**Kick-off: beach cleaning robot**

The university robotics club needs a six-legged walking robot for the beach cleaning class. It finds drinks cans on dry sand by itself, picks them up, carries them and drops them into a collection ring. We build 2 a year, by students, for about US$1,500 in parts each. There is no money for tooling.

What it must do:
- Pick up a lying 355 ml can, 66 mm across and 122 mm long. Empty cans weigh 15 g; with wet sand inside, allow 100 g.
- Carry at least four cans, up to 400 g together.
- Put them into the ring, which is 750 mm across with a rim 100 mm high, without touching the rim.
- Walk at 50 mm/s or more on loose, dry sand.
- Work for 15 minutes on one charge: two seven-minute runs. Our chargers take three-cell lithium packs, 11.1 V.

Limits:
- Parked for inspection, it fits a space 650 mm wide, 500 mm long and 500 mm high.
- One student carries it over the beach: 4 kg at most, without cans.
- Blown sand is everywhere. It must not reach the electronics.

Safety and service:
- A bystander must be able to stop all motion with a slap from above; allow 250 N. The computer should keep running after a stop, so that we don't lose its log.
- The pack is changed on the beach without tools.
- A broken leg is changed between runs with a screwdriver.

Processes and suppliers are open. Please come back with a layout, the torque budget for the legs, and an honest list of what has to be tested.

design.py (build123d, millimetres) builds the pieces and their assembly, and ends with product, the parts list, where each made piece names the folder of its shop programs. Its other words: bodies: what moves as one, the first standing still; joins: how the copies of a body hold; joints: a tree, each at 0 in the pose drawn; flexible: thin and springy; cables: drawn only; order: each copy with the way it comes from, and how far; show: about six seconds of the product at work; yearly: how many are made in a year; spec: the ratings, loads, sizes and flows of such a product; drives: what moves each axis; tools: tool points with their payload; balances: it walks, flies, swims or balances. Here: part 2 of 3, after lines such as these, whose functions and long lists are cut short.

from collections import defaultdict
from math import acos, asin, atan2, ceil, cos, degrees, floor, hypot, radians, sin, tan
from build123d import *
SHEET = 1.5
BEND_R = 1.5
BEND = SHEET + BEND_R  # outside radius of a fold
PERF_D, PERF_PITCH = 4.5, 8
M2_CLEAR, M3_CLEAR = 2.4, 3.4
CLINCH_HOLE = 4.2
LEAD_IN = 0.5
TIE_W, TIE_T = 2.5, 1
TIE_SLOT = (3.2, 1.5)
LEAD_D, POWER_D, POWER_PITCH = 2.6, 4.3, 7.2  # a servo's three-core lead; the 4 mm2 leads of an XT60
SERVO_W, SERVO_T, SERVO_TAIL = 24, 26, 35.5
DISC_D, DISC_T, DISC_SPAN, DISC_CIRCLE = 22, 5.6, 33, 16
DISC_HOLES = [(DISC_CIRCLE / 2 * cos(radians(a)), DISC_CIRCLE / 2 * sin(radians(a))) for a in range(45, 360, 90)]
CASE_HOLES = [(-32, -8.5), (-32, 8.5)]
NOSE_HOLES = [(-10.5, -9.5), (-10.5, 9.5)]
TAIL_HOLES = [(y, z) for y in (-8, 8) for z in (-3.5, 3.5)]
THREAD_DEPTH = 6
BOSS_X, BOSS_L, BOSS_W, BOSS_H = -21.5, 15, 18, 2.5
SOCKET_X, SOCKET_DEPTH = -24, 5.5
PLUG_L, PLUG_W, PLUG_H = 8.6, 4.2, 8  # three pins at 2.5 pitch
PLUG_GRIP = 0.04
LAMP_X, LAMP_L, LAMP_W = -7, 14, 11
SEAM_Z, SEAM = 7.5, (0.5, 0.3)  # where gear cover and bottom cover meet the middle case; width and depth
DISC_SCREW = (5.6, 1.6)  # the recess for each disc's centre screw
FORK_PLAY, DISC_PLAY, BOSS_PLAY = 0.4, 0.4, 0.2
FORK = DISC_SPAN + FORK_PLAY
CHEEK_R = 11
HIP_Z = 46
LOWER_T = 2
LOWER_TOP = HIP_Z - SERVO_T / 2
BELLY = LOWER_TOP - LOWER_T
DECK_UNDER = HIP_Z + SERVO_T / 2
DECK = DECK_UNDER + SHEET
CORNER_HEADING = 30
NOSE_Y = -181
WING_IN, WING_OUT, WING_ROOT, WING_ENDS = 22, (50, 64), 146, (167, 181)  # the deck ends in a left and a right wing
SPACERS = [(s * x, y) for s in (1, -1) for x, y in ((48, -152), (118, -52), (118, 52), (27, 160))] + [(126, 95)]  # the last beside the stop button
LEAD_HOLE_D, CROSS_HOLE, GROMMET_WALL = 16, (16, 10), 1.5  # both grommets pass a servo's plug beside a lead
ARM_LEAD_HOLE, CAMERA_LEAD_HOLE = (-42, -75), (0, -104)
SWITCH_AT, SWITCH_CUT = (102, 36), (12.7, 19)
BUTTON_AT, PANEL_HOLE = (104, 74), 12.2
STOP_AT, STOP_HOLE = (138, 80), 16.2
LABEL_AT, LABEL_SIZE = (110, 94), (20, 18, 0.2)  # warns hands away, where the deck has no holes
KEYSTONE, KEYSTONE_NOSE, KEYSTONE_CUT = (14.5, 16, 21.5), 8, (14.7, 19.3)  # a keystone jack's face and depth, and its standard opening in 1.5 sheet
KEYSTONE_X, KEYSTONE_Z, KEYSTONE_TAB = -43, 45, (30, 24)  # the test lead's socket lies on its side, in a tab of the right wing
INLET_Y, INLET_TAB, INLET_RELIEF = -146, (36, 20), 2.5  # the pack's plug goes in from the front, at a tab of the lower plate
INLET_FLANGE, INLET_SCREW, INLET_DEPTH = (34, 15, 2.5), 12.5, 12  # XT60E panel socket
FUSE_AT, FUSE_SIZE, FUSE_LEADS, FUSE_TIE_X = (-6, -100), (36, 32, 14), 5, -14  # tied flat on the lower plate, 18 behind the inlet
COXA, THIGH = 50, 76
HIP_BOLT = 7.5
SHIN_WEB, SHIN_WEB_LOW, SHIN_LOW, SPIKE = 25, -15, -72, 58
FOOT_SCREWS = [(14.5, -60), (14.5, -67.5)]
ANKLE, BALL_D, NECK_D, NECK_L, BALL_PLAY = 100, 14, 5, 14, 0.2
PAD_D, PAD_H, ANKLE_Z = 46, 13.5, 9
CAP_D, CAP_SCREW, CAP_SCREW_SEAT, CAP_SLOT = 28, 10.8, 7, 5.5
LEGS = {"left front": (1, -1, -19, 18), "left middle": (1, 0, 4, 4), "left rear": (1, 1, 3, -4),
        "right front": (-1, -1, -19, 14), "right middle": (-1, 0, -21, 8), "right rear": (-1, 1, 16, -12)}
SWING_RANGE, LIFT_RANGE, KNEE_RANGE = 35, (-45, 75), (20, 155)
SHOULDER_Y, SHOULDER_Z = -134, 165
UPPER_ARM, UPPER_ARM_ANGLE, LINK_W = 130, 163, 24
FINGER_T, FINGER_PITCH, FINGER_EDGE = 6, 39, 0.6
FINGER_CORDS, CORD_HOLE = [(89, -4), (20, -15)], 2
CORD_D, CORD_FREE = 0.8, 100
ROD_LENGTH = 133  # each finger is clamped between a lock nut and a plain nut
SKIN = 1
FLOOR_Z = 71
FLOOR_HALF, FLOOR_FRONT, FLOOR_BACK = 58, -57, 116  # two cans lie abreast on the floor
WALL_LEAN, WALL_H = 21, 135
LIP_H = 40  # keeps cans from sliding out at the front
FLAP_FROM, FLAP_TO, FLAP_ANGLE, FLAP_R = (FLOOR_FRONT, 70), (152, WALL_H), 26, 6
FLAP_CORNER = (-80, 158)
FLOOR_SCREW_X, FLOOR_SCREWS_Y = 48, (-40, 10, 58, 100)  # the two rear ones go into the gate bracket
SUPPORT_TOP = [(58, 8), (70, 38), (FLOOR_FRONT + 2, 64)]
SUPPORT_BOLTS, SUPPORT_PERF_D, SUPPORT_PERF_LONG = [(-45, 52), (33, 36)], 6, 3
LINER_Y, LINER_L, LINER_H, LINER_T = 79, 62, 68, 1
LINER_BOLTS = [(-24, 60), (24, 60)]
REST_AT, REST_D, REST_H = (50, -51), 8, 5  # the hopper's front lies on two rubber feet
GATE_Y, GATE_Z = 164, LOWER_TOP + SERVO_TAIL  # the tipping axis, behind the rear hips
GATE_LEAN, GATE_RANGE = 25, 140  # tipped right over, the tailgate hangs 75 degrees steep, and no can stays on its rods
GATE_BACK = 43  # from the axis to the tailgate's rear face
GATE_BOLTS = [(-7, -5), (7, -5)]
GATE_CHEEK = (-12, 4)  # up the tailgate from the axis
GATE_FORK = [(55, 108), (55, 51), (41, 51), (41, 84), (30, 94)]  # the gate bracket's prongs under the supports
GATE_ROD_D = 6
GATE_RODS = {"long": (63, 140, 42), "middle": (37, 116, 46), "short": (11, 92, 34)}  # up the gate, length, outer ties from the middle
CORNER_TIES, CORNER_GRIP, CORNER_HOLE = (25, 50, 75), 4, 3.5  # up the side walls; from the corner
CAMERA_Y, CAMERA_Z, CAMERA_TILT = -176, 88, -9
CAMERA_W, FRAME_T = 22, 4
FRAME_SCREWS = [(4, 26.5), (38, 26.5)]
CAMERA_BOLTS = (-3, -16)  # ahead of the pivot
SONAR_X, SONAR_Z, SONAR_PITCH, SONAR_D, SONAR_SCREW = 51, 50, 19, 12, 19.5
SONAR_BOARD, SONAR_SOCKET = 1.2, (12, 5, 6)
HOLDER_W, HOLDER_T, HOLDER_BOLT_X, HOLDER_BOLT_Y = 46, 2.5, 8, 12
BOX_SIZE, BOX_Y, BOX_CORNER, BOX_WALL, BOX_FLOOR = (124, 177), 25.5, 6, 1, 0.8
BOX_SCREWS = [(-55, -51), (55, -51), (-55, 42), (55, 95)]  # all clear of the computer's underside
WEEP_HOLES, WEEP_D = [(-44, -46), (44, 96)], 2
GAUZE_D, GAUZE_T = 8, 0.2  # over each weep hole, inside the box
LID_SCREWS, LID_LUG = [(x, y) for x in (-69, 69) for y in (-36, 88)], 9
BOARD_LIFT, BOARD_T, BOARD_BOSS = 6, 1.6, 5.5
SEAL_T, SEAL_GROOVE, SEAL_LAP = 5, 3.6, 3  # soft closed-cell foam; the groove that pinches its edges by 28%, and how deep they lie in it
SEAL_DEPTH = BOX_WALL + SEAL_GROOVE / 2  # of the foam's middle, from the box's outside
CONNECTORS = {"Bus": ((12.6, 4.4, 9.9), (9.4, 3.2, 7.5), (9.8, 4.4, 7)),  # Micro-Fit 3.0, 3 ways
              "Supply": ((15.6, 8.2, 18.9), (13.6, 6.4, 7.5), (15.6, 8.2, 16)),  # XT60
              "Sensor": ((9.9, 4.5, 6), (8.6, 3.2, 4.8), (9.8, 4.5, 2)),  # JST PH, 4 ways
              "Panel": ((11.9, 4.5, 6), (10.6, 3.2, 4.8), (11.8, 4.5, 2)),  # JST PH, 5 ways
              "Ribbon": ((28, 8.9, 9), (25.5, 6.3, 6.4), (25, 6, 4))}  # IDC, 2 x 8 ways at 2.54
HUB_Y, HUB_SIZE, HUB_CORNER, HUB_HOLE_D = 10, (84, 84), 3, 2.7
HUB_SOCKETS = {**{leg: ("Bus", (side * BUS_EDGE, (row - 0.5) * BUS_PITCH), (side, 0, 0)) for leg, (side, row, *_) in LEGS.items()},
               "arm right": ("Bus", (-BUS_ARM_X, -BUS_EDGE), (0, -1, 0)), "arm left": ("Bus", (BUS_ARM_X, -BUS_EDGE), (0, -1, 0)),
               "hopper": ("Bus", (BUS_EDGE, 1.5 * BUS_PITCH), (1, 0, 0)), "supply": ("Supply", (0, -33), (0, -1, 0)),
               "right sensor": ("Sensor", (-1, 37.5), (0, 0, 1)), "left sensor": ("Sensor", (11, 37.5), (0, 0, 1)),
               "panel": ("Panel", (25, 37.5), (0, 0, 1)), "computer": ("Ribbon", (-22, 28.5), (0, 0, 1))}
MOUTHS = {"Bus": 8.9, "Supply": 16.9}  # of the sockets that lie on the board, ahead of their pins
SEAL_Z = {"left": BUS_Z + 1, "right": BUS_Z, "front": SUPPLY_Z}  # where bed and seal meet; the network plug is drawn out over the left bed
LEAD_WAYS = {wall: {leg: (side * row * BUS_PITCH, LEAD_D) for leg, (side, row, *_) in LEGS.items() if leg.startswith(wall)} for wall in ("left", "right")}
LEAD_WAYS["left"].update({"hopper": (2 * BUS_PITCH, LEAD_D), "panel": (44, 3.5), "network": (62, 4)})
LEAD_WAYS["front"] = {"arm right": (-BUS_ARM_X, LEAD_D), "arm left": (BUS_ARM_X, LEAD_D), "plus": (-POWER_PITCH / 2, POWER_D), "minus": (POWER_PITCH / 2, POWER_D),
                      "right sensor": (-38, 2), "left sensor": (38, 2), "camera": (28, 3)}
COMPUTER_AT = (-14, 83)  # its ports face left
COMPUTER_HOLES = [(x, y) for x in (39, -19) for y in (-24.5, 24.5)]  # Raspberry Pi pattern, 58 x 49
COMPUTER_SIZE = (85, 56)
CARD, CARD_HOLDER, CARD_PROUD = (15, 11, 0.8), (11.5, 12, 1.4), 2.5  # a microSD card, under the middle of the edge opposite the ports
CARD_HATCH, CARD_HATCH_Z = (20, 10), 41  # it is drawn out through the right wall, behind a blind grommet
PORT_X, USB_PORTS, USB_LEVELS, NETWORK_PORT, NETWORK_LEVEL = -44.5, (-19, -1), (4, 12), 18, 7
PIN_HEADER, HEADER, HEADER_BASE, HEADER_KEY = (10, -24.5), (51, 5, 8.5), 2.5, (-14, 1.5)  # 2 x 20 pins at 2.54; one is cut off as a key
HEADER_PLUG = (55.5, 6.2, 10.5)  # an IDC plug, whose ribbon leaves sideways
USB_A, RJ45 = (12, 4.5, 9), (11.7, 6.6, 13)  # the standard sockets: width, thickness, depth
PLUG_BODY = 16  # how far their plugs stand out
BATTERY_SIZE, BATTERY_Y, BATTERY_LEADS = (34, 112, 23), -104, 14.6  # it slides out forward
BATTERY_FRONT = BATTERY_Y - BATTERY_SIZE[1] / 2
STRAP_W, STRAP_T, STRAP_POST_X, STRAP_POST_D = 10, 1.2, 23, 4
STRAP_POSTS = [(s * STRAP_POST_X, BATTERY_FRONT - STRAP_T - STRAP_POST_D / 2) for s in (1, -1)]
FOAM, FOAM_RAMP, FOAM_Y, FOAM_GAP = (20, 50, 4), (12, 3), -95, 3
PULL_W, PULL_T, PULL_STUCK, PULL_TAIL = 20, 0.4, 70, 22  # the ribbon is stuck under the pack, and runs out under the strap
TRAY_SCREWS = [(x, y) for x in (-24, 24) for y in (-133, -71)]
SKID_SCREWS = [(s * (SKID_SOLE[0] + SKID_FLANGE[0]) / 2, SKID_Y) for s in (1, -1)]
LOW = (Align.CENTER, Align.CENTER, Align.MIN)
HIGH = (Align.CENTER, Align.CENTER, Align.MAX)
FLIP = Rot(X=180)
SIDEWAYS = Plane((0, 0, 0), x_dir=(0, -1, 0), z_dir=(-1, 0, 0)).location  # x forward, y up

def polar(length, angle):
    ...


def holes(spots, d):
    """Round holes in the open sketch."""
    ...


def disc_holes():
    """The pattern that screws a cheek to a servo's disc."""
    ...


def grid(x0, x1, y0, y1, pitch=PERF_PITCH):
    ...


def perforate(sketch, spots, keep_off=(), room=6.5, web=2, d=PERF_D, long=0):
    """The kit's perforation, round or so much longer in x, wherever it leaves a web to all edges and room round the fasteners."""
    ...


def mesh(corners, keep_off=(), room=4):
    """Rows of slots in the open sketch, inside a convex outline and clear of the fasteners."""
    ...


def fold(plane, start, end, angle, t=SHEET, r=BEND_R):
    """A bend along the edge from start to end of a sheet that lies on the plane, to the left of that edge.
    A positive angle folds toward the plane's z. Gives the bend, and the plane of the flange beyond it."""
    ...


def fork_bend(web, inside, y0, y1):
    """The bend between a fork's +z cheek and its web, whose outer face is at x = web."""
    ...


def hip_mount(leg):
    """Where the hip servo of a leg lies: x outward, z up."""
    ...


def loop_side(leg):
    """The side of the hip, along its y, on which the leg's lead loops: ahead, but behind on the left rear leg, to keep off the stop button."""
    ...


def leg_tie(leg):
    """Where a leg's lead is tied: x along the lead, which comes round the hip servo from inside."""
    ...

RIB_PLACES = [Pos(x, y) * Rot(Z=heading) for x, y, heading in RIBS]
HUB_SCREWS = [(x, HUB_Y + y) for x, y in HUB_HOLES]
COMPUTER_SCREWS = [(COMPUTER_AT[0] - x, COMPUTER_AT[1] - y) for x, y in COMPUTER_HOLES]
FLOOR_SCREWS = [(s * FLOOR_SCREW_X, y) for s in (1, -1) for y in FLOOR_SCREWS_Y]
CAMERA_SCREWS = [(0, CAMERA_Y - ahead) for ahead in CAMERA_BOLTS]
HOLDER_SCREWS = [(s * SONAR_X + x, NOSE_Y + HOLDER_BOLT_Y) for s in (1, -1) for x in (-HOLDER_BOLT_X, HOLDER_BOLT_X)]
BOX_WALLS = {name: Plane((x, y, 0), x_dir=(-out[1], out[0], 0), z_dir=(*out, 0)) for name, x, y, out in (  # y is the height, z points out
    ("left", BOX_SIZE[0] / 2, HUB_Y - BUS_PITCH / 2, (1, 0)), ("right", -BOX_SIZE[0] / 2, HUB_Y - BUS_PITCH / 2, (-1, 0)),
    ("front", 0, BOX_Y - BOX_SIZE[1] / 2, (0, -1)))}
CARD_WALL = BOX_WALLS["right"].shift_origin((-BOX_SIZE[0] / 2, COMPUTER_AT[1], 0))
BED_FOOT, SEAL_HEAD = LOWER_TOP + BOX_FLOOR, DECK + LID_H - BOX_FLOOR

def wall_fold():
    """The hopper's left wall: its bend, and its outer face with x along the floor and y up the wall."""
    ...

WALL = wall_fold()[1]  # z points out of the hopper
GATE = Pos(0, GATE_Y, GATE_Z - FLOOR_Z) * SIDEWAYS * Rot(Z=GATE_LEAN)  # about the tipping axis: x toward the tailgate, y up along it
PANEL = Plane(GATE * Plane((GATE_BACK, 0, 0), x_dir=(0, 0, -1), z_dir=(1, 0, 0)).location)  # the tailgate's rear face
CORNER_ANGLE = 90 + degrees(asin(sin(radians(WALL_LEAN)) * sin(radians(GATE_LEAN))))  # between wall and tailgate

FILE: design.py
def wall_end(up):
    """The point of the left wall's rear edge, so far up, where its outer face meets the tailgate."""
    height = WALL.origin.Z + up * cos(radians(WALL_LEAN)) + FLOOR_Z - GATE_Z
    return GATE_Y - (GATE_BACK + SKIN) / cos(radians(GATE_LEAN)) + height * tan(radians(GATE_LEAN)), up


def corner(up, side=1):
    """A frame on a rear corner: z along it, x forward along the wall, y into the hopper."""
    at, above = (WALL.from_local_coords(wall_end(u)) for u in (up, up + 1))
    at, above, inward = (Vector(side * v.X, v.Y, v.Z) for v in (at, above, -WALL.z_dir))
    along = (at - above) * side
    return Plane(at, x_dir=inward.cross(along), z_dir=along)


def corner_loop():
    """The inside of a corner tie: round the outside of both walls, through a hole in each and across the corner."""
    outside, across, through = Vector(-SKIN / sin(radians(CORNER_ANGLE)), 0), Vector(polar(CORNER_GRIP + SKIN, CORNER_ANGLE)), Vector(polar(SKIN, CORNER_ANGLE - 90))
    return [outside + across, outside, Vector(CORNER_GRIP, 0), Vector(CORNER_GRIP, SKIN), outside + across + through]


def corner_holes(plane, first):
    """The holes for the ties of the left corner, in the wall or the tailgate; first is that sheet's point of the loop."""
    loop, beyond = corner_loop(), ((CORNER_HOLE / 2) ** 2 - (TIE_W / 2) ** 2) ** 0.5
    centre = loop[first] + (loop[first] - loop[1]).normalized() * beyond
    return [tuple(plane.to_local_coords(corner(up).from_local_coords(centre)))[:2] for up in CORNER_TIES]


def make_hopper():
    """A mesh trough whose walls flare outward toward their front corners; z = 0 is the floor's underside."""
    wall = WALL.offset(-SKIN)
    lower = [(FLOOR_FRONT, 0), (FLOOR_BACK, 0), wall_end(3), wall_end(WALL_H), FLAP_TO, FLAP_FROM]
    upper = [FLAP_FROM, FLAP_TO, FLAP_CORNER]
    bolts, ties = SUPPORT_BOLTS + [(LINER_Y + x, y) for x, y in LINER_BOLTS], corner_holes(WALL, 2)
    crease, flap = fold(wall, FLAP_TO, FLAP_FROM, FLAP_ANGLE, SKIN, FLAP_R)
    half, flare, sieve = FLOOR_HALF - 2, LIP_H * tan(radians(WALL_LEAN)), FLOOR_SCREW_X - 6
    lip_bend, front = fold(Plane.XY, (-half, FLOOR_FRONT), (half, FLOOR_FRONT), 90, SKIN)
    lip = [(-half, FLOOR_FRONT), (-half - flare, FLOOR_FRONT - LIP_H), (half + flare, FLOOR_FRONT - LIP_H), (half, FLOOR_FRONT)]
    with BuildPart() as hopper:
        with BuildSketch(wall):
            Polygon(*lower, align=None)
            holes(bolts, M3_CLEAR)
            holes(ties, CORNER_HOLE)
            mesh([SUPPORT_TOP[2], SUPPORT_TOP[1], wall_end(SUPPORT_TOP[1][1]), wall_end(WALL_H), FLAP_TO, FLAP_FROM], bolts + ties)
        extrude(amount=SKIN)
        with BuildSketch(flap) as tip:
            Polygon(*upper, align=None)
            fillet(tip.vertices().sort_by(Axis.Y)[-1], 2)
            mesh(upper)
        extrude(amount=SKIN)
        add([crease, wall_fold()[0]])
        mirror(about=Plane.YZ)
        with BuildSketch():
            with Locations((0, FLOOR_FRONT)):
                Rectangle(2 * FLOOR_HALF, FLOOR_BACK - FLOOR_FRONT, align=(Align.CENTER, Align.MIN))
            holes(FLOOR_SCREWS, M3_CLEAR)
            mesh([(-sieve + 6, FLOOR_FRONT + 2), (sieve - 6, FLOOR_FRONT + 2), (sieve - 6, FLOOR_BACK - 2), (-sieve + 6, FLOOR_BACK - 2)])
        extrude(amount=SKIN)
        add(lip_bend)
        with BuildSketch(front) as face:
            Polygon(*lip, align=None)
            fillet(face.vertices().group_by(Axis.Y)[0], 2)
            mesh(lip)
        extrude(amount=SKIN)
    return hopper.part


def make_hopper_support_left():
    """Lies under the floor's edge and outside the wall; z = 0 is the floor's underside."""
    y0, y1 = FLOOR_FRONT + 2, FLOOR_BACK - 5
    lean = 90 - WALL_LEAN
    shift = SKIN * tan(radians(lean / 2))  # its bend has the hopper's inside radius, so it starts further out
    bend, beyond = fold(Plane.XY.offset(-SHEET), (FLOOR_HALF + shift, y0), (FLOOR_HALF + shift, y1), lean)
    with BuildPart() as support:
        with BuildSketch(Plane.XY.offset(-SHEET)) as foot:
            Polygon((FLOOR_SCREW_X - 6, y0), (FLOOR_HALF + shift, y0), (FLOOR_HALF + shift, y1), (FLOOR_SCREW_X - 6, y1), align=None)
            fillet(foot.vertices().group_by(Axis.X)[0], 3)
            holes([(FLOOR_SCREW_X, y) for y in FLOOR_SCREWS_Y[:2]], CLINCH_HOLE)
            holes([(FLOOR_SCREW_X, y) for y in FLOOR_SCREWS_Y[2:]], M3_CLEAR)
        extrude(amount=SHEET)
        add(bend)
        with BuildSketch(WALL) as side:
            Polygon((y0, -shift), (y1, -shift), (y1, SUPPORT_TOP[0][1]), *SUPPORT_TOP, align=None)
            fillet(side.vertices().filter_by(lambda v: v.Y > 0), 2)
            holes(SUPPORT_BOLTS, M3_CLEAR)
            perforate(side, [(x, y) for x in range(-48, 66, 12) for y in range(8, SUPPORT_TOP[2][1], PERF_PITCH)], SUPPORT_BOLTS, 7,
                      d=SUPPORT_PERF_D, long=SUPPORT_PERF_LONG)
        extrude(amount=SHEET)
    return support.part


def make_hopper_support_right():
    with BuildPart() as support:
        add(make_hopper_support_left())
        mirror(about=Plane.YZ, mode=Mode.REPLACE)
    return support.part


def make_wall_liner():
    """Stiffens a wall from inside, next to the tailgate; drawn for the left, about its own middle."""
    half, lean = LINER_L / 2, 90 - WALL_LEAN
    shift = -LINER_T * tan(radians(lean / 2))
    with BuildPart() as liner:
        with BuildSketch(Plane.XY.offset(SKIN)) as foot:
            Polygon((FLOOR_SCREW_X - 6, -half), (FLOOR_HALF + shift, -half), (FLOOR_HALF + shift, half), (FLOOR_SCREW_X - 6, half), align=None)
            fillet(foot.vertices().group_by(Axis.X)[0], 3)
            holes([(FLOOR_SCREW_X, y - LINER_Y) for y in FLOOR_SCREWS_Y[2:]], M3_CLEAR)
        extrude(amount=LINER_T)
        add(fold(Plane.XY.offset(SKIN), (FLOOR_HALF + shift, -half), (FLOOR_HALF + shift, half), lean, LINER_T)[0])
        with BuildSketch(WALL.offset(-SKIN - LINER_T)) as side:
            Polygon((-half, -shift), (half, -shift), (half, LINER_H), (-half, LINER_H), align=None)
            fillet(side.vertices().group_by(Axis.Y)[-1], 3)
            holes(LINER_BOLTS, M3_CLEAR)
            perforate(side, [(x, y) for x in range(-24, 25, 12) for y in range(12, LINER_H, PERF_PITCH)], LINER_BOLTS)
        extrude(amount=LINER_T)
    return liner.part


GATE_TIES = [(k * x, up) for up, length, x in GATE_RODS.values() for k in (-1, 0, 1)]


def make_tailgate():
    """The hopper's rear wall: x across, y up from the tipping axis, z toward the hopper."""
    edge = [PANEL.to_local_coords(WALL.from_local_coords(wall_end(up))) for up in (-1.5, WALL_H)]
    outline = [(s * (p.X - 0.2), p.Y) for s in (1, -1) for p in edge[::s]]
    ties = [(s * x, y) for s in (1, -1) for x, y in corner_holes(PANEL, 0)]
    slots = [(x, y + s * (GATE_ROD_D + TIE_T) / 2) for x, y in GATE_TIES for s in (1, -1)]
    with BuildPart() as gate:
        with BuildSketch() as panel:
            Polygon(*outline, align=None)
            fillet(panel.vertices(), 1.5)
            holes(GATE_BOLTS, M3_CLEAR)
            holes(ties, CORNER_HOLE)
            with Locations(*slots):
                Rectangle(*TIE_SLOT, mode=Mode.SUBTRACT)
            mesh(outline, GATE_BOLTS + ties + slots)
        extrude(amount=SKIN)
    return gate.part


def gate_cheek(web):
    """One side of the fork on the hopper's servo, with the bend to a web whose outer face is at x = web."""
    y0, y1 = GATE_CHEEK
    with BuildPart() as cheek:
        with BuildSketch(Plane.XY.offset(FORK / 2)):
            Polygon(polar(CHEEK_R, -90), (web - BEND - 6, y0), (web - BEND, y0), (web - BEND, y1), (web - BEND - 6, y1), polar(CHEEK_R, 90), align=None)
            Circle(CHEEK_R)
            disc_holes()
            holes([(17, -2), (25, -3)], PERF_D)
        extrude(amount=SHEET)
        add(fork_bend(web, FORK, y0, y1))
    return cheek.part


def make_gate_bracket():
    """The right side of the hopper's fork. Its web lies behind the tailgate, and turns forward under the floor to carry both supports."""
    half, turn = FORK / 2 - BEND_R, 90 - GATE_LEAN
    low = (FLOOR_Z - SHEET - GATE_Z - GATE_BACK * sin(radians(GATE_LEAN))) / cos(radians(GATE_LEAN)) + BEND_R * tan(radians(turn / 2))
    back = Plane.YZ.offset(GATE_BACK - SHEET)
    bend, under = fold(back, (low, half), (low, -half), turn)
    root = (GATE * under.location * Pos(low, 0)).position.Y

    def flat(x, y):
        return low - root + y, x

    with BuildPart() as bracket:
        add(gate_cheek(GATE_BACK))
        with BuildSketch(back):
            with Locations((low, 0)):
                Rectangle(GATE_CHEEK[1] - low, 2 * half, align=(Align.MIN, Align.CENTER))
            holes([(y, x) for x, y in GATE_BOLTS], M3_CLEAR)
        extrude(amount=SHEET)
        add(bend)
        with BuildSketch(under) as prongs:
            Polygon(*[flat(s * x, y) for s in (1, -1) for x, y in [(half, root), *GATE_FORK][::s]], align=None)
            fillet(prongs.vertices().filter_by(lambda v: v.X < low - 1), 3)
            holes([flat(x, y) for x, y in FLOOR_SCREWS if y in FLOOR_SCREWS_Y[2:]], CLINCH_HOLE)
        extrude(amount=SHEET)
    return bracket.part


def make_gate_cheek():
    """The fork's left side, a piece of its own because the fork is too deep for the brake. Its flange lies on the gate bracket's web."""
    (y0, y1), half = GATE_CHEEK, FORK / 2 - BEND_R
    with BuildPart() as cheek:
        add(gate_cheek(GATE_BACK - SHEET))
        mirror(about=Plane.XY, mode=Mode.REPLACE)
        with BuildSketch(Plane.YZ.offset(GATE_BACK - 2 * SHEET)) as flange:
            with Locations((y0, -half)):
                Rectangle(y1 - y0, 2 * half - 2, align=(Align.MIN, Align.MIN))
            fillet(flange.vertices().group_by(Axis.Y)[-1], 2)
            holes([(y, x) for x, y in GATE_BOLTS], CLINCH_HOLE)
        extrude(amount=SHEET)
    return cheek.part


def gate_rod(size):
    with BuildPart() as rod:
        Cylinder(GATE_ROD_D / 2, GATE_RODS[size][1])
    return rod.part


def make_long_gate_rod():
    return gate_rod("long")


def make_middle_gate_rod():
    return gate_rod("middle")


def make_short_gate_rod():
    return gate_rod("short")


# ================================================================ sensor mounts
def make_camera_bracket():
    """A fork on the deck; x points down from the camera's pivot, y forward."""
    web, inside, y0, y1 = CAMERA_Z - DECK, CAMERA_W + FORK_PLAY, -23, 4
    with BuildPart() as bracket:
        with BuildSketch(Plane.XY.offset(inside / 2)):
            Polygon(polar(7, -120), (web - 10, y0), (web - BEND, y0), (web - BEND, y1), (web - 10, y1), (0, 7), align=None)
            Circle(7)
            holes([(0, 0)], M3_CLEAR)
        extrude(amount=SHEET)
        add(fork_bend(web, inside, y0, y1))
        mirror(about=Plane.XY)
        with BuildSketch(Plane.YZ.offset(web - SHEET)):
            with Locations((y0, 0)):
                Rectangle(y1 - y0, inside - 2 * BEND_R, align=(Align.MIN, Align.CENTER))
            holes([(y, 0) for y in CAMERA_BOLTS], M3_CLEAR)
        extrude(amount=SHEET)
    return bracket.part


def make_camera_frame():
    """A bent bar that guards the lens; x forward from the camera's pivot."""
    with BuildPart() as frame:
        with BuildSketch() as bar:
            Polygon((-4, 30), (-4, 23), (50, 24), (44, 1), (50, 0), (59, 30), align=None)
            fillet(bar.vertices(), 1.5)
            holes(FRAME_SCREWS, M2_CLEAR)
        extrude(amount=FRAME_T)
    return frame.part


def make_sensor_holder():
    """Hangs a range sensor over the deck's front edge; y = 0 is that edge, z = 0 the deck."""
    centre = SONAR_Z - DECK
    with BuildPart() as holder:
        with BuildSketch(Plane.XZ) as face:
            with Locations((0, HOLDER_T)):
                Rectangle(HOLDER_W, HOLDER_T - centre + 9, align=(Align.CENTER, Align.MAX))
            fillet(face.vertices().group_by(Axis.Y)[0], 4)
            with Locations((0, centre)):  # passes the socket and the transducers' pins
                RectangleRounded(SONAR_PITCH + SONAR_D, SONAR_SOCKET[1] + 3, 1, mode=Mode.SUBTRACT)
            holes([(s * SONAR_SCREW, centre) for s in (1, -1)], M2_CLEAR)
        extrude(amount=HOLDER_T)
        with BuildSketch() as flange:
            Rectangle(2 * HOLDER_BOLT_X + 12, 18, align=(Align.CENTER, Align.MIN))
            fillet(flange.vertices().group_by(Axis.Y)[-1], 4)
            holes([(s * HOLDER_BOLT_X, HOLDER_BOLT_Y) for s in (1, -1)], M3_CLEAR)
        extrude(amount=HOLDER_T)
    return holder.part


# ================================================================ bought parts
def plug_outline(grip=0):
    with BuildSketch() as outline:
        Rectangle(PLUG_L, PLUG_W + grip)
        with Locations((1.5, PLUG_W / 2)):  # key
            Rectangle(1.5, 1.6)
    return outline.sketch


def socket(side):
    """The floor of a servo's socket, in its face toward side * y."""
    return Plane((SOCKET_X, side * (SERVO_W / 2 - SOCKET_DEPTH), 0), x_dir=(1, 0, 0), z_dir=(0, side, 0))


LAMP = Plane((LAMP_X, SERVO_W / 2 - 1, 0), x_dir=(1, 0, 0), z_dir=(0, 1, 0))


def make_servo_case():
    with BuildPart() as case:
        with BuildSketch() as outline:
            Rectangle(SERVO_TAIL, SERVO_W, align=(Align.MAX, Align.CENTER))
            fillet(outline.vertices().group_by(Axis.X)[0], 1.5)
            Circle(SERVO_W / 2)
        extrude(amount=SERVO_T / 2)
        with BuildSketch(Plane.XY.offset(SEAM_Z)):
            Rectangle(3 * SERVO_TAIL, 2 * SERVO_W)
            add(offset(outline.sketch, -SEAM[1], mode=Mode.PRIVATE), mode=Mode.SUBTRACT)
        extrude(amount=SEAM[0], mode=Mode.SUBTRACT)
        with BuildSketch(Plane((BOSS_X, 0, SERVO_T / 2))):
            RectangleRounded(BOSS_L, BOSS_W, 1)
            Rectangle(BOSS_L - 7, BOSS_W - 8, mode=Mode.SUBTRACT)
        extrude(amount=BOSS_H)
        with Locations((0, 0, SERVO_T / 2)):
            CounterBoreHole(4.05, DISC_D / 2 + 0.1, (SERVO_T - DISC_SPAN) / 2 + DISC_T + 0.1)
        with Locations(*[(x, y, SERVO_T / 2) for x, y in CASE_HOLES + NOSE_HOLES]):
            Hole(1, THREAD_DEPTH)
        mirror(about=Plane.XY)
        with Locations(Plane.YZ.offset(-SERVO_TAIL)):
            with Locations(*TAIL_HOLES):
                Cylinder(1, THREAD_DEPTH, align=LOW, mode=Mode.SUBTRACT)
        with BuildSketch(socket(1), socket(-1)):
            add(plug_outline())
        extrude(amount=SOCKET_DEPTH, mode=Mode.SUBTRACT)
        with BuildSketch(LAMP):
            RectangleRounded(LAMP_L, LAMP_W, 3)
        extrude(amount=1, mode=Mode.SUBTRACT)
    return case.part


def make_servo_output():
    with BuildPart() as output:
        with BuildSketch(Plane.XY.offset(DISC_SPAN / 2 - DISC_T)):
            Circle(DISC_D / 2)
            holes(DISC_HOLES, 2)
        extrude(amount=DISC_T)
        chamfer(output.faces().sort_by(Axis.Z)[-1].outer_wire().edges(), LEAD_IN)
        Cylinder(4, DISC_SPAN / 2, align=LOW)
        with Locations((0, 0, DISC_SPAN / 2)):  # the centre screw's head, just under the disc's face
            Hole(DISC_SCREW[0] / 2, DISC_SCREW[1])
            with Locations((0, 0, -DISC_SCREW[1])):
                Cylinder(DISC_SCREW[0] / 2 - 0.4, DISC_SCREW[1] - 0.1, align=LOW)
            with PolarLocations(0, 2, angular_range=180):
                Box(3, 0.8, 1, align=HIGH, mode=Mode.SUBTRACT)
        mirror(about=Plane.XY)
    return output.part


def make_servo_lamp():
    with BuildPart() as lamp:
        with BuildSketch():
            RectangleRounded(LAMP_L, LAMP_W, 3)
        extrude(amount=1.4)
    return lamp.part


def make_servo_plug():
    with BuildPart() as plug:
        with BuildSketch():
            add(plug_outline(PLUG_GRIP))
        extrude(amount=PLUG_H)
        chamfer(plug.edges().group_by(Axis.Z)[0].filter_by(Axis.Y).filter_by(lambda e: e.length > PLUG_W - 0.1), LEAD_IN)
    return plug.part


def pan_screw(d, length, head, height):
    with BuildPart() as screw:
        Cylinder(head / 2, height, align=LOW)
        chamfer(screw.edges().group_by(Axis.Z)[-1], height / 2)
        Cylinder(d / 2, length, align=HIGH)
        with Locations((0, 0, height)):
            with PolarLocations(0, 2, angular_range=180):
                Box(head / 2, d / 4, height / 2, align=HIGH, mode=Mode.SUBTRACT)
    return screw.part


def make_tray_screw():
    with BuildPart() as screw:
        Cone(1.5, 3.36, 1.86, align=HIGH)
        Cylinder(1.5, 30, align=HIGH)
    return screw.part


def nut(d, flats, height, collar=0):
    with BuildPart() as body:
        with BuildSketch():
            RegularPolygon(flats / 2, 6, major_radius=False)
        extrude(amount=height)
        if collar:
            Cylinder(flats * 0.47, height + collar, align=LOW)
        Hole(d / 2)
    return body.part


def make_clinch_nut():
    with BuildPart() as body:
        Cylinder(3.15, 1.5, align=LOW)
        Cylinder(CLINCH_HOLE / 2, 0.9, align=HIGH)
        Hole(1.5)
    return body.part


def make_tie_rod():
    with BuildPart() as rod:
        Cylinder(1.5, ROD_LENGTH, align=HIGH)
    return rod.part


def round_tie(d, sheet_t):
    """Closed round a rod or lead along z and the sheet behind it, toward -x."""
    r, back = d / 2, d / 2 + sheet_t
    with BuildPart() as tie:
        with BuildSketch():
            Circle(r + TIE_T)
            Rectangle(back + TIE_T, 2 * (r + TIE_T), align=(Align.MAX, Align.CENTER))
            Circle(r, mode=Mode.SUBTRACT)
            Rectangle(back, 2 * r, align=(Align.MAX, Align.CENTER), mode=Mode.SUBTRACT)
        extrude(amount=TIE_W / 2, both=True)
        with Locations((-back - TIE_T, 0)):
            Box(3.5, 4.5, 4.5, align=(Align.MAX, Align.CENTER, Align.CENTER))
    return tie.part


def cornered_tie(corners):
    """Closed round an anticlockwise outline, with its head on the first side."""
    a, b = map(Vector, corners[:2])
    with BuildPart() as tie:
        with BuildSketch():
            Polygon(*corners, align=None)
            offset(amount=TIE_T)
            Polygon(*corners, align=None, mode=Mode.SUBTRACT)
        extrude(amount=TIE_W / 2, both=True)
        with Locations(Plane((a + b) / 2, x_dir=b - a, z_dir=(0, 0, 1))):
            Box(4.5, 3.5 + TIE_T, 4.5, align=(Align.CENTER, Align.MAX, Align.CENTER))
    return tie.part


def make_fuse_tie():
    half = FUSE_SIZE[1] / 2
    return cornered_tie([(half, FUSE_SIZE[2]), (-half, FUSE_SIZE[2]), (-half, -LOWER_T), (half, -LOWER_T)])


def make_camera():
    """x forward from its pivot, y up."""
    with BuildPart() as camera:
        with BuildSketch() as side:
            Polygon((-9, -9), (42, -9), (50, 29.5), (-9, 29.5), align=None)
            fillet(side.vertices(), 3)
        extrude(amount=CAMERA_W / 2, both=True)
        with Locations(Plane((45, 10, 0), z_dir=(*polar(1, -12), 0))):
            Cylinder(8, 6, align=LOW)
            with Locations((0, 0, 6)):
                Hole(5, 1.5)
        with Locations(Plane.XY.offset(CAMERA_W / 2), Plane.XY.offset(-CAMERA_W / 2) * FLIP):
            Hole(1.5, 8)
        with Locations(*FRAME_SCREWS):
            Hole(1)
    return camera.part


def make_range_sensor():
    """Its board's front face is z = 0."""
    with BuildPart() as sensor:
        with BuildSketch():
            Rectangle(2 * SONAR_SCREW + 5, 15)
            holes([(s * SONAR_SCREW, 0) for s in (1, -1)], 2.2)
        extrude(amount=-SONAR_BOARD)
        Box(*SONAR_SOCKET, align=HIGH)
        with GridLocations(SONAR_PITCH, 0, 2, 1):
            Cylinder(SONAR_D / 2, 11, align=LOW)
            with Locations((0, 0, 11)):
                Hole(SONAR_D / 2 - 1.5, 3)
    return sensor.part


def make_computer():
    with BuildPart() as computer:
        with BuildSketch():
            RectangleRounded(*COMPUTER_SIZE, 3)
            holes(COMPUTER_HOLES, 2.75)
        extrude(amount=BOARD_T)
        with Locations((COMPUTER_SIZE[0] / 2 - 1.5, 0)):
            Box(*CARD_HOLDER, align=(Align.MAX, Align.CENTER, Align.MAX))
        with Locations((COMPUTER_SIZE[0] / 2 + CARD_PROUD, 0, -CARD_HOLDER[2] / 2)):
            Box(*CARD, align=(Align.MAX, Align.CENTER, Align.CENTER))
        with Locations((0, 0, BOARD_T)):
            with Locations(*[(PORT_X, y) for y in USB_PORTS]):
                Box(17, 14, 15, align=(Align.MIN, Align.CENTER, Align.MIN))
            with Locations((PORT_X, NETWORK_PORT)):
                Box(21, 16, 13.5, align=(Align.MIN, Align.CENTER, Align.MIN))
            with Locations(PIN_HEADER):
                Box(*HEADER, align=LOW)
                with Locations((*HEADER_KEY, HEADER_BASE)):
                    Box(2.4, 2.4, HEADER[2], align=LOW, mode=Mode.SUBTRACT)
            with Locations((14, 2)):  # processor under its heat sink
                Box(15, 15, 6, align=LOW)
        with Locations(*[(PORT_X, y, BOARD_T + z) for y in USB_PORTS for z in USB_LEVELS]):  # USB type A
            Box(USB_A[2], *USB_A[:2], align=(Align.MIN, Align.CENTER, Align.CENTER), mode=Mode.SUBTRACT)
        with Locations((PORT_X, NETWORK_PORT, BOARD_T + NETWORK_LEVEL)):  # RJ45
            Box(RJ45[2], *RJ45[:2], align=(Align.MIN, Align.CENTER, Align.CENTER), mode=Mode.SUBTRACT)
    return computer.part


def make_usb_plug():
    """USB type A; z = 0 is its shoulder."""
    with BuildPart() as plug:
        Box(15, 7, PLUG_BODY, align=LOW)
        fillet(plug.edges().filter_by(Axis.Z), 2)
        Box(USB_A[0], USB_A[1] + PLUG_GRIP, USB_A[2], align=HIGH)
    return plug.part


def make_network_plug():
    """RJ45 with its boot; z = 0 is the socket's mouth."""
    with BuildPart() as plug:
        Box(13, 9, PLUG_BODY, align=LOW)
        fillet(plug.edges().filter_by(Axis.Z), 2)
        Box(RJ45[0], RJ45[1] + PLUG_GRIP, RJ45[2], align=HIGH)
    return plug.part


def make_network_socket():
    """A keystone RJ45 jack on a short patch lead; z = 0 is the panel's face. It goes in from behind: a fixed hook and a latch catch in front."""
    (width, height, depth), seat = KEYSTONE, KEYSTONE_CUT[1] / 2 - 0.1
    catch = [(height / 2, KEYSTONE_NOSE - 1), (seat + 0.6, 0), (seat, 0), (seat, -SHEET), (seat + 1.5, -SHEET), (seat + 1.5, -3.5), (height / 2, -3.5)]
    with BuildPart() as jack:
        with Locations((0, 0, KEYSTONE_NOSE)):
            Box(width, height, KEYSTONE_NOSE + depth, align=HIGH)
            Box(*RJ45, align=HIGH, mode=Mode.SUBTRACT)
        with BuildSketch(Plane.YZ):
            Polygon(*catch, align=None)
            mirror(about=Plane.YZ)
        extrude(amount=4.5, both=True)
        with BuildSketch(Plane.YZ):  # frees the latch
            Polygon((height / 2 - 1, KEYSTONE_NOSE - 2), (seat - 1, 0), (seat - 1, -5), (height / 2 - 1, -5), align=None)
        extrude(amount=width, both=True, mode=Mode.SUBTRACT)
    return jack.part


def make_header_plug():
    """One of its forty ways is blocked, so that it goes on in one place only; z = 0 is its underside."""
    depth = HEADER[2] - HEADER_BASE
    with BuildPart() as plug:
        Box(*HEADER_PLUG, align=LOW)
        Box(HEADER[0], HEADER[1] - PLUG_GRIP, depth, align=LOW, mode=Mode.SUBTRACT)
        with Locations(HEADER_KEY):
            Box(2, 2, depth, align=LOW)
    return plug.part


def keyed(width, thickness):
    """A connector's mating outline, with two cut corners."""
    with BuildSketch() as outline:
        Rectangle(width, thickness)
        chamfer(outline.vertices().group_by(Axis.X)[-1], thickness / 4)
    return outline.sketch


def connector_socket(kind):
    """z = 0 is its mouth."""
    outside, cavity, _ = CONNECTORS[kind]
    with BuildPart() as shell:
        Box(*outside, align=HIGH)
        extrude(keyed(*cavity[:2]), -cavity[2], mode=Mode.SUBTRACT)
    return shell.part


def connector_plug(kind):
    """z = 0 is its shoulder."""
    _, nose, grip = CONNECTORS[kind]
    with BuildPart() as plug:
        Box(*grip, align=LOW)
        extrude(keyed(nose[0], nose[1] + PLUG_GRIP), -nose[2])
        chamfer(plug.edges().group_by(Axis.Z)[0], 0.3)
    return plug.part


def make_power_connector():
    """The XT60 inlet, with a flange for two screws; z = 0 is the panel's face."""
    outside, cavity, _ = CONNECTORS["Supply"]
    with BuildPart() as connector:
        with BuildSketch():
            RectangleRounded(*INLET_FLANGE[:2], 3)
            holes([(s * INLET_SCREW, 0) for s in (1, -1)], M3_CLEAR)
        extrude(amount=INLET_FLANGE[2])
        Box(*outside[:2], INLET_DEPTH, align=HIGH)
        with BuildSketch(Plane.XY.offset(INLET_FLANGE[2])):
            add(keyed(*cavity[:2]))
        extrude(amount=-cavity[2], mode=Mode.SUBTRACT)
    return connector.part


def grommet(length, width, sheet_t=SHEET, blind=False):
    """For a round or oblong hole; z = 0 is the middle of the sheet."""
    def outline(margin, mode=Mode.ADD):
        SlotOverall(length + 2 * margin, width + 2 * margin, mode=mode) if length > width else Circle(width / 2 + margin, mode=mode)

    with BuildPart() as ring:
        with BuildSketch():
            outline(GROMMET_WALL)
            if not blind:
                outline(-GROMMET_WALL, Mode.SUBTRACT)
        extrude(amount=(sheet_t + 2.5) / 2, both=True)
        fillet(ring.faces().filter_by(Axis.Z).edges(), 1)
        with BuildSketch():
            outline(2 * GROMMET_WALL)
            outline(0, Mode.SUBTRACT)
        extrude(amount=sheet_t / 2, both=True, mode=Mode.SUBTRACT)
    return ring.part


def make_battery():
    """Its front cap holds the protection board, which reads the thermistor, and the charger's balance socket."""
    with BuildPart() as battery:
        Box(*BATTERY_SIZE, align=LOW)
        fillet(battery.edges().filter_by(Axis.Y), 3)
        with BuildSketch(Plane.XZ.offset(BATTERY_SIZE[1] / 2)):
            with Locations((8, BATTERY_SIZE[2] - 3.5)):
                add(keyed(12.3, 4.2))  # JST XH, 4 ways
        extrude(amount=-6, mode=Mode.SUBTRACT)
    return battery.part

def make_battery_strap():
    """A loop round each post of the tray; its two halves lap and part in front of the pack."""
    with BuildPart() as strap:
        with BuildSketch():
            with Locations(*STRAP_POSTS):
                Circle(STRAP_POST_D / 2 + STRAP_T)
            with Locations((0, BATTERY_FRONT)):
                Rectangle(2 * STRAP_POST_X, STRAP_T, align=(Align.CENTER, Align.MAX))
                Rectangle(1.5 * STRAP_POST_X, 2 * STRAP_T, align=(Align.CENTER, Align.MAX))
            holes(STRAP_POSTS, STRAP_POST_D)
        extrude(amount=STRAP_W)
    return strap.part


def make_foam_pad():
    """Its front end is skived to a ramp."""
    (width, length, thickness), (run, rise) = FOAM, FOAM_RAMP
    with BuildPart() as pad:
        with BuildSketch(Plane.YZ):
            Polygon((-length / 2, 0), (-length / 2, rise - thickness), (run - length / 2, -thickness), (length / 2, -thickness), (length / 2, 0), align=None)
        extrude(amount=width / 2, both=True)
    return pad.part


def make_pull_ribbon():
    """y = 0 is the pack's front, z = 0 its underside. The free end is folded into a bead for the fingers."""
    with BuildPart() as ribbon:
        with Locations((0, -PULL_TAIL)):
            Box(PULL_W, PULL_TAIL + PULL_STUCK, PULL_T, align=(Align.CENTER, Align.MIN, Align.MAX))
            Box(PULL_W, 6, PULL_T, align=(Align.CENTER, Align.MIN, Align.MIN))
    return ribbon.part


def make_grip_cord():
    """As fitted through a finger's two holes, in the finger's frame."""
    tip, root = map(Vector, FINGER_CORDS)
    span = (tip - root).length - CORD_HOLE + CORD_D
    with BuildPart() as cord:
        with BuildLine(Plane((tip + root) / 2 + Vector(0, 0, FINGER_T / 2), x_dir=tip - root, z_dir=(tip - root).cross(Vector(0, 0, 1)))) as path:
            FilletPolyline(*[(x * span / 2, y * (FINGER_T + CORD_D) / 2) for x, y in ((1, 1), (-1, 1), (-1, -1), (1, -1))], radius=0.6, close=True)
        with BuildSketch(Plane(path.wire() @ 0, z_dir=path.wire() % 0)):
            Circle(CORD_D / 2)
        sweep(path=path.wire())
    return cord.part


def make_hopper_rest():
    with BuildPart() as foot:
        Cone(0.42 * REST_D, REST_D / 2, REST_H, align=HIGH)
    return foot.part


def make_weep_gauze():
    with BuildPart() as gauze:
        Cylinder(GAUZE_D / 2, GAUZE_T, align=LOW)
    return gauze.part


def make_warning_label():
    with BuildPart() as sticker:
        Box(*LABEL_SIZE, align=LOW)
    return sticker.part


def make_main_switch():
    with BuildPart() as switch:
        Box(19, 12.7, 11, align=HIGH)
        Box(7.8, 4.8, 17.1, align=HIGH)
        Box(21, 15, 2, align=LOW)
        with BuildSketch(Plane.XZ):
            Polygon((-8.3, 2), (8.3, 2), (8.3, 5.1), (-8.3, 3.1), align=None)
        extrude(amount=5, both=True)
        with BuildSketch(Plane.XZ):  # sprung barbs that catch under the deck
            Polygon((9.5, -SHEET), (9.5, -7), (10, -SHEET), align=None)
            mirror(about=Plane.YZ)
        extrude(amount=3, both=True)
    return switch.part


def make_start_button():
    with BuildPart() as button:
        Cylinder(7, 1.5, align=LOW)
        Cylinder(4.5, 4, align=LOW)
        Cylinder(6, 12, align=HIGH)
        Box(7, 2, 17, align=HIGH)
    return button.part


def make_stop_button():
    with BuildPart() as button:
        with BuildSketch(Plane.XZ) as section:
            Polygon((0, -14), (8, -14), (8, 0), (9.5, 0), (9.5, 3), (6, 3), (6, 11), (13, 13), (13, 20), (0, 20), align=None)
            fillet(section.vertices().group_by(Axis.Y)[-1].sort_by(Axis.X)[-1], 4)
        revolve(axis=Axis.Z)
        Box(8, 2, 19, align=HIGH)
    return button.part


def make_fuse_holder():
    """An in-line holder for a blade fuse, lying on its side: its leads run along y, and its cap points to -x."""
    with BuildPart() as holder:
        with Locations((FUSE_LEADS, 0)):
            Box(FUSE_SIZE[0] / 2, *FUSE_SIZE[1:], align=(Align.MAX, Align.CENTER, Align.MIN))
            Box(FUSE_SIZE[0], FUSE_SIZE[1] - 8, FUSE_SIZE[2], align=(Align.MAX, Align.CENTER, Align.MIN))
        fillet(holder.edges().group_by(Axis.X)[0].filter_by(Axis.Z), 3)
    return holder.part


def make_panel_nut():
    return nut(12, 15, 2.5)


# ================================================================ where every copy lies, and how it gets there
places, bodies = defaultdict(list), defaultdict(list, frame=[])
joints, joins, drives, cables, order = [], [], [], [], []
HOME, UP = Location(), (0, 0, 1)


def point(frame, *at):
    return [round(v, 3) for v in (frame * Pos(*at)).position]


def way(frame, *along):
    return [round(v, 5) for v in (frame * Pos(*along)).position - frame.position]


def place(piece, body, at):
    places[piece].append(at)
    bodies[body].append(f"{piece}-{len(places[piece])}")
    return bodies[body][-1]


def put(copies, frame=None, along=(0, 0, 1), travel=30):
    step = {"put": [copies] if isinstance(copies, str) else list(copies)}
    return step if frame is None else {**step, "from": way(frame, *along), "travel": travel}


def group(name, steps):
    order.append({"group": name, "steps": steps})
    return f"@{name}"


def fasten(piece, body, frame, spots, z, side=1, travel=12):
    """Screws or nuts that bear on the level z of a frame, from the side given."""
    return put([place(piece, body, frame * Pos(x, y, z) * Rot(X=90 - 90 * side)) for x, y in spots], frame, (0, 0, side), travel)


def bolt(screw, lock_nut, body, frame, spots, z, grip, side=1):
    return [fasten(screw, body, frame, spots, z, side), fasten(lock_nut, body, frame, spots, z - side * grip, -side, 6)]


def both_faces(piece, body, frame, spots, half):
    return [fasten(piece, body, frame, spots, side * half, side) for side in (1, -1)]


def servo(body, at, moves, output):
    return [place("Servo case", body, at), place("Servo output", moves, output), place("Servo lamp", body, at * LAMP.location)]


def axis(name, on, moves, frame, limits, servos, speed=350):
    joints.append({"name": name, "type": "hinge", "on": on, "moves": moves, "at": point(frame, 0, 0, 0), "axis": way(frame, 0, 0, 1),
                   "range": [round(v, 1) for v in limits]})
    drives.extend({"joint": name, "by": unit[:2], "rated": 0.9, "peak": 1.8, "speed": speed} for unit in servos)


def plug_in(body, at, unit, side, steps):
    """A plug in a servo's socket. Gives the point where its lead leaves, with the way out."""
    seat = at * socket(side).location
    plug = place("Servo plug", body, seat)
    joins.append([plug, unit[0], "press"])
    steps.append(put(plug, seat, travel=7))
    return [body, point(seat, 0, 0, PLUG_H), way(seat, 0, 0, 1)]


def via(body, frame, at, along):
    return [body, point(frame, *at), way(frame, *Vector(along).normalized())]


def into(end):
    return [end[0], end[1], [-v for v in end[2]]]


def lead(*through, d=LEAD_D, finish="black rubber"):
    cables.append({"d": d, "finish": finish, "through": list(through)})


def mouth(name):
    """The mouth of a socket on the hub board, with z pointing out."""
    kind, at, out = HUB_SOCKETS[name]
    _, thickness, length = CONNECTORS[kind][0]
    reach, height, across = (MOUTHS[kind], thickness / 2, (-out[1], out[0], 0)) if kind in MOUTHS else (length, 0, (1, 0, 0))
    return HUB * Plane(Vector(*at, BOARD_T + height) + Vector(out) * reach, x_dir=across, z_dir=out).location


def hub(name, x=0):
    """Where a lead leaves its plug on the hub board."""
    return via("frame", mouth(name), (x, 0, CONNECTORS[HUB_SOCKETS[name][0]][2][2]), UP)


def port(wall, name):
    """Where a lead leaves the board box, between its bed and its seal."""
    return via("frame", BOX_WALLS[wall].location, (LEAD_WAYS[wall][name][0], SEAL_Z[wall], -SEAL_DEPTH), UP)


def past(at, along):
    """A point on a lead's way over, through or under the body."""
    return via("frame", HOME, at, along)


def bay(x, y, along, z=HIP_Z + 6):
    """A point where a lead runs level between the body plates."""
    return past((x, y, z), (*along, 0))


HUB = Pos(0, HUB_Y, LOWER_TOP + BOARD_LIFT)
COMPUTER = Pos(*COMPUTER_AT, LOWER_TOP + BOARD_LIFT) * Rot(Z=180)
ACROSS = Plane.YZ.location  # a fork's web: y and z of the fork, z out of the web

# ---------------------------------------------------------------- lower plate and what stands on it
lower = place("Lower plate", "frame", Pos(0, 0, BELLY))
chassis = [put(lower), fasten("Clinch nut", "frame", HOME, TRAY_SCREWS + SKID_SCREWS, LOWER_TOP)]
joins += [[copy, lower, "press"] for copy in chassis[-1]["put"]]
chassis += [fasten("Body spacer", "frame", HOME, SPACERS, LOWER_TOP), fasten("M3x8 screw", "frame", HOME, SPACERS, BELLY, -1),
            put([place("Stop rib", "frame", Pos(0, 0, HIP_Z) * rib * Plane.XZ.offset(-SHEET / 2).location) for rib in RIB_PLACES], HOME)]
inlet = Plane((0, INLET_Y, HIP_Z), x_dir=(1, 0, 0), z_dir=(0, -1, 0)).location
power_connector = place("Power connector", "frame", inlet)
chassis += [put(power_connector, inlet), *bolt("M3x10 screw", "M3 lock nut", "frame", inlet, [(-INLET_SCREW, 0), (INLET_SCREW, 0)], INLET_FLANGE[2], INLET_FLANGE[2] + LOWER_T)]

board_box, hub_board, computer = place("Board box", "frame", Pos(0, 0, LOWER_TOP)), place("Hub board", "frame", HUB), place("Computer", "frame", COMPUTER)
sockets = {name: place(f"{kind} socket", "frame", mouth(name)) for name, (kind, *_) in HUB_SOCKETS.items()}
joins += [[copy, hub_board, "solder"] for copy in sockets.values()]
plugging = {}  # the plugs go in from above through the hatch, once the legs are on
for name, (kind, *_) in HUB_SOCKETS.items():
    plugging[name] = put(place(f"{kind} plug", "frame", mouth(name)), mouth(name), travel=8)
    joins.append([*plugging[name]["put"], sockets[name], "press"])
beds, seals = ([place(f"{name.title()} {strip}", "frame", wall.location * Pos(0, SEAL_Z[name], -SEAL_DEPTH - SEAL_T / 2)) for name, wall in BOX_WALLS.items()] for strip in ("bed", "seal"))
card_hatch = CARD_WALL.location * Pos(0, CARD_HATCH_Z, -BOX_WALL / 2)
gauzes = [place("Weep gauze", "frame", Pos(x, y, BED_FOOT)) for x, y in WEEP_HOLES]
joins += [[copy, board_box, "glue"] for copy in gauzes]
chassis += [put(board_box, HOME), put(gauzes, HOME), fasten("Tapping screw", "frame", HOME, BOX_SCREWS, BELLY, -1), put(beds, HOME, travel=35),
            put(place("Blind grommet", "frame", card_hatch), card_hatch, travel=12),
            put(group("hub", [put(hub_board), put(sockets.values(), HOME), plugging.pop("supply")]), HOME), put(computer, HOME),  # the supply leads come to lie on their bed
            fasten("Tapping screw", "frame", HOME, HUB_SCREWS + COMPUTER_SCREWS, LOWER_TOP + BOARD_LIFT + BOARD_T)]
usb, network = (COMPUTER * Pos(PORT_X, y, BOARD_T + z) * Rot(Y=-90) * Rot(Z=90) for y, z in ((USB_PORTS[0], USB_LEVELS[1]), (NETWORK_PORT, NETWORK_LEVEL)))
header = COMPUTER * Pos(*PIN_HEADER, BOARD_T + HEADER_BASE)
plugging["ports"] = put([place("USB plug", "frame", usb), place("Network plug", "frame", network)], HOME, (1, 0, 0), 14)
plugging["header"] = put(place("Header plug", "frame", header), HOME)
joins += [[copy, computer, "press"] for name in ("ports", "header") for copy in plugging[name]["put"]]
fuse = Pos(*FUSE_AT, LOWER_TOP)
fuse_holder, fuse_tie = place("Fuse holder", "frame", fuse), place("Fuse tie", "frame", Pos(FUSE_TIE_X, FUSE_AT[1], LOWER_TOP) * SIDEWAYS)
chassis += [put(fuse_holder, HOME), {"put": [fuse_tie], "in_place": "tied"}]
joins += [[fuse_tie, held, "tie"] for held in (fuse_holder, lower)]

# ---------------------------------------------------------------- legs
BOX_LANE = (63, 115, (-1, 1))  # three leads pass one above another, between the box's corner and the left rear hip
leg_steps, leg_ties, parked = [], [], {}
for leg, (side, row, swing, lean) in LEGS.items():
    hip, thigh, shin, pad = (f"{leg} {link}" for link in ("hip", "thigh", "shin", "pad"))
    lift = degrees(asin((ANKLE_Z - HIP_Z + ANKLE * cos(radians(lean)) - SHIN_WEB * sin(radians(lean))) / THIGH))
    bent = lift - lean + 90 - degrees(asin(SHIN_WEB / hypot(SHIN_WEB, ANKLE)))
    turned = side * (swing - row * CORNER_HEADING)
    parked[leg] = swing, lift, lean
    mount = Pos(0, 0, HIP_Z) * hip_mount(leg)
    hip_at = mount * Rot(Z=turned)
    fork_at = hip_at * Pos(COXA, 0, 0) * Rot(X=90)
    thigh_at = fork_at * Rot(Z=lift)
    lift_at, knee_at = thigh_at * Rot(Y=180), thigh_at * Pos(THIGH, 0, 0)
    shin_at = knee_at * Rot(Z=lean - lift)
    ankle = point(shin_at, SHIN_WEB, -ANKLE, 0)
    pad_at = Plane((*ankle[:2], 0), x_dir=way(hip_at, -1 if lean > 0 else 1, 0, 0), z_dir=(0, 0, 1)).location

    swing_servo = servo("frame", mount, hip, hip_at)
    lift_servo = servo(thigh, lift_at, hip, fork_at)
    knee_servo = servo(thigh, knee_at, shin, shin_at)
    axis(f"{leg} swing", "frame", hip, hip_at, (-SWING_RANGE - turned, SWING_RANGE - turned), [swing_servo])
    axis(f"{leg} lift", hip, thigh, fork_at, [v - lift for v in LIFT_RANGE], [lift_servo])
    axis(f"{leg} knee", thigh, shin, shin_at, [bent - v for v in reversed(KNEE_RANGE)], [knee_servo])
    joints.append({"name": f"{leg} ankle", "type": "ball", "on": shin, "moves": pad, "at": ankle, "axis": way(shin_at, 0, 0, 1), "slack": True})

    brackets = group(f"{leg} hip brackets", [
        put(place("Hip bracket", hip, hip_at)), put(place("Hip bracket", hip, fork_at * Rot(Z=180)), hip_at, (1, 0, 0)),
        *bolt("M2x6 screw", "M2 lock nut", hip, hip_at * ACROSS, grid(-HIP_BOLT, HIP_BOLT, -HIP_BOLT, HIP_BOLT, 2 * HIP_BOLT), COXA / 2 + SHEET, 2 * SHEET)])
    shank = group(f"{leg} shank", [
        put(place("Foot", shin, shin_at)),
        {"put": [place("Pad cap", pad, pad_at * Pos(0, 0, ANKLE_Z))], "path": [way(shin_at, 0, BALL_D / 2, 0), way(pad_at, -20, 0, 0)]},
        put(place("Pad", pad, pad_at), HOME, (0, 0, -1), 12),
        fasten("Tapping screw", pad, pad_at, [(0, CAP_SCREW), (0, -CAP_SCREW)], CAP_SCREW_SEAT, -1, 15),
        put(place("Shin", shin, shin_at), shin_at, (0, 1, 0)),
        *both_faces("Tapping screw", shin, shin_at, FOOT_SCREWS, FORK / 2 + SHEET)])
    thigh_screws = [spot for x, y in CASE_HOLES for spot in ((-x, y), (THIGH + x, y))]
    steps = [put(place("Thigh plate", thigh, thigh_at * Pos(THIGH / 2, 0, -SERVO_T / 2 - SHEET))), put(lift_servo, thigh_at), put(knee_servo, thigh_at),
             put(place("Thigh plate", thigh, thigh_at * Pos(THIGH / 2, 0, SERVO_T / 2)), thigh_at),
             *both_faces("M2x6 screw", thigh, thigh_at, thigh_screws, SERVO_T / 2 + SHEET)]
    lift_in, lift_out = (plug_in(thigh, lift_at, lift_servo, s, steps) for s in (1, -1))
    knee_in = plug_in(thigh, knee_at, knee_servo, -1, steps)
    steps += [put(brackets, fork_at, (-1, 0, 0)), *both_faces("M2x6 screw", hip, fork_at, DISC_HOLES, FORK / 2 + SHEET),
              put(shank, shin_at, (1, 0, 0)), *both_faces("M2x6 screw", shin, shin_at, DISC_HOLES, FORK / 2 + SHEET)]
    steps += [put(swing_servo, hip_at, (-1, 0, 0)), *both_faces("M2x6 screw", hip, hip_at, DISC_HOLES, FORK / 2 + SHEET)]
    hip_in = plug_in("frame", mount, swing_servo, side if row < 0 else loop_side(leg), steps)
    leg_steps += [put(group(f"{leg} leg", steps), mount, (1, 0, 0), 50), fasten("M2x6 screw", "frame", mount, CASE_HOLES, SERVO_T / 2 + SHEET),
                  fasten("M2x6 screw", "frame", mount, CASE_HOLES, -SERVO_T / 2 - LOWER_T, -1)]

    tie_at = Pos(0, 0, DECK_UNDER - LEAD_D / 2) * leg_tie(leg)
    leg_ties.append(place("Lead tie", "frame", tie_at * Rot(Y=90)))
    tied = via("frame", tie_at, (0, 0, 0), (1, 0, 0))
    route = {-1: [bay(side * 77, -28, (0, -1), 44), bay(side * 79, -68, (0.1 * side, -1), HIP_Z), bay(side * 58, -92, (-side, -0.7)), bay(side * 40, -118, (-0.1 * side, -1), 56), tied],
             0: [bay(side * 84, -14, (0.4 * side, -1), 50), tied],
             1: [bay(side * 78, 34, (0, 1), 45), bay(side * 70, 78, (-0.2 * side, 1), 50), tied]}[row]
    if leg == "left rear":
        route = [bay(78, 36, (0, 1), 52), bay(76, 80, (-0.05, 1), 53), bay(*BOX_LANE, 53), bay(41, 139, (-0.3, 1), 56), tied]
    out = loop_side(leg)
    spare = out * turned * 0.5  # the loop is 180 long or more, and the leg at full stretch takes 167; it bulges further as the leg swings toward it
    lead(hub(leg), port(leg.split()[0], leg), *route, via("frame", mount, (-8, out * 38, -5), (1, out * 0.3, -0.2)),
         via(hip, hip_at, (26 + spare, out * (60 + spare), 8), (0.6, 0, 1)), via(hip, hip_at, (32, out * 22, 49), (0.3, -out, 0.2)), into(lift_in))
    lead(route[1] if row < 0 else tied, into(hip_in))  # the swing servo's own branch
    lead(lift_out, via(thigh, thigh_at, (THIGH / 2 - 3, -38, 0), (1, 0, 0)), into(knee_in))

# ---------------------------------------------------------------- upper plate and what stands on it
upper = place("Upper plate", "frame", Pos(0, 0, DECK_UNDER))
deck = [put(upper), fasten("Clinch nut", "frame", HOME, LID_SCREWS, DECK_UNDER, -1)]
joins += [[copy, upper, "press"] for copy in deck[-1]["put"]]
deck.append(fasten("Grommet", "frame", HOME, [ARM_LEAD_HOLE, CAMERA_LEAD_HOLE], DECK - SHEET / 2))
panel = [place("Main switch", "frame", Pos(*SWITCH_AT, DECK) * Rot(Z=90)), place("Start button", "frame", Pos(*BUTTON_AT, DECK)), place("Stop button", "frame", Pos(*STOP_AT, DECK))]
jack = Plane((KEYSTONE_X, WING_ENDS[1] + BEND, KEYSTONE_Z), x_dir=(0, 0, 1), z_dir=(0, 1, 0)).location
network_socket = place("Network socket", "frame", jack)
deck += [put(panel, HOME), fasten("Panel nut", "frame", HOME, [BUTTON_AT], DECK_UNDER, -1, 20), fasten("Stop nut", "frame", HOME, [STOP_AT], DECK_UNDER, -1, 20),
         put(network_socket, jack, (0, 0, -1), 12)]
joins += [[copy, upper, "snap"] for copy in (panel[0], network_socket)] + [[tie, upper, "tie"] for tie in leg_ties]
warning_label = place("Warning label", "frame", Pos(*LABEL_AT, DECK))
deck.append(put(warning_label, HOME))
joins.append([warning_label, upper, "glue"])

sensors = {}
for side in (1, -1):
    face = Plane((side * SONAR_X, NOSE_Y - HOLDER_T - SONAR_BOARD, SONAR_Z), x_dir=(1, 0, 0), z_dir=(0, -1, 0)).location
    sensors[side] = face
    deck.append(put(group(f"range sensor {side}", [
        put(place("Sensor holder", "frame", Pos(side * SONAR_X, NOSE_Y, DECK))), put(place("Range sensor", "frame", face), face, travel=14),
        *bolt("M2x8 screw", "M2 lock nut", "frame", face, [(-SONAR_SCREW, 0), (SONAR_SCREW, 0)], 0, HOLDER_T + SONAR_BOARD)]), face))
deck += bolt("M3x10 screw", "M3 lock nut", "frame", HOME, HOLDER_SCREWS, DECK + HOLDER_T, HOLDER_T + SHEET)

pivot = Pos(0, CAMERA_Y, CAMERA_Z) * SIDEWAYS
camera_at = pivot * Rot(Z=CAMERA_TILT)
camera = group("camera", [put(place("Camera", "frame", camera_at)),
                          put(place("Camera frame", "frame", camera_at * Pos(0, 0, CAMERA_W / 2)), camera_at),
                          put(place("Camera frame", "frame", camera_at * Pos(0, 0, -CAMERA_W / 2 - FRAME_T)), camera_at, (0, 0, -1)),
                          *both_faces("M2x8 screw", "frame", camera_at, FRAME_SCREWS, CAMERA_W / 2 + FRAME_T)])
deck += [put(place("Camera bracket", "frame", pivot * Rot(Z=-90)), HOME), *bolt("M3x8 screw", "M3 lock nut", "frame", HOME, CAMERA_SCREWS, DECK + SHEET, 2 * SHEET),
         put(camera, HOME), *both_faces("M3x8 screw", "frame", pivot, [(0, 0)], (CAMERA_W + FORK_PLAY) / 2 + SHEET)]

shoulder = Pos(0, SHOULDER_Y, SHOULDER_Z) * SIDEWAYS
arm_at = shoulder * Rot(Z=UPPER_ARM_ANGLE)
shoulder_servos, shoulder_leads = [], {}
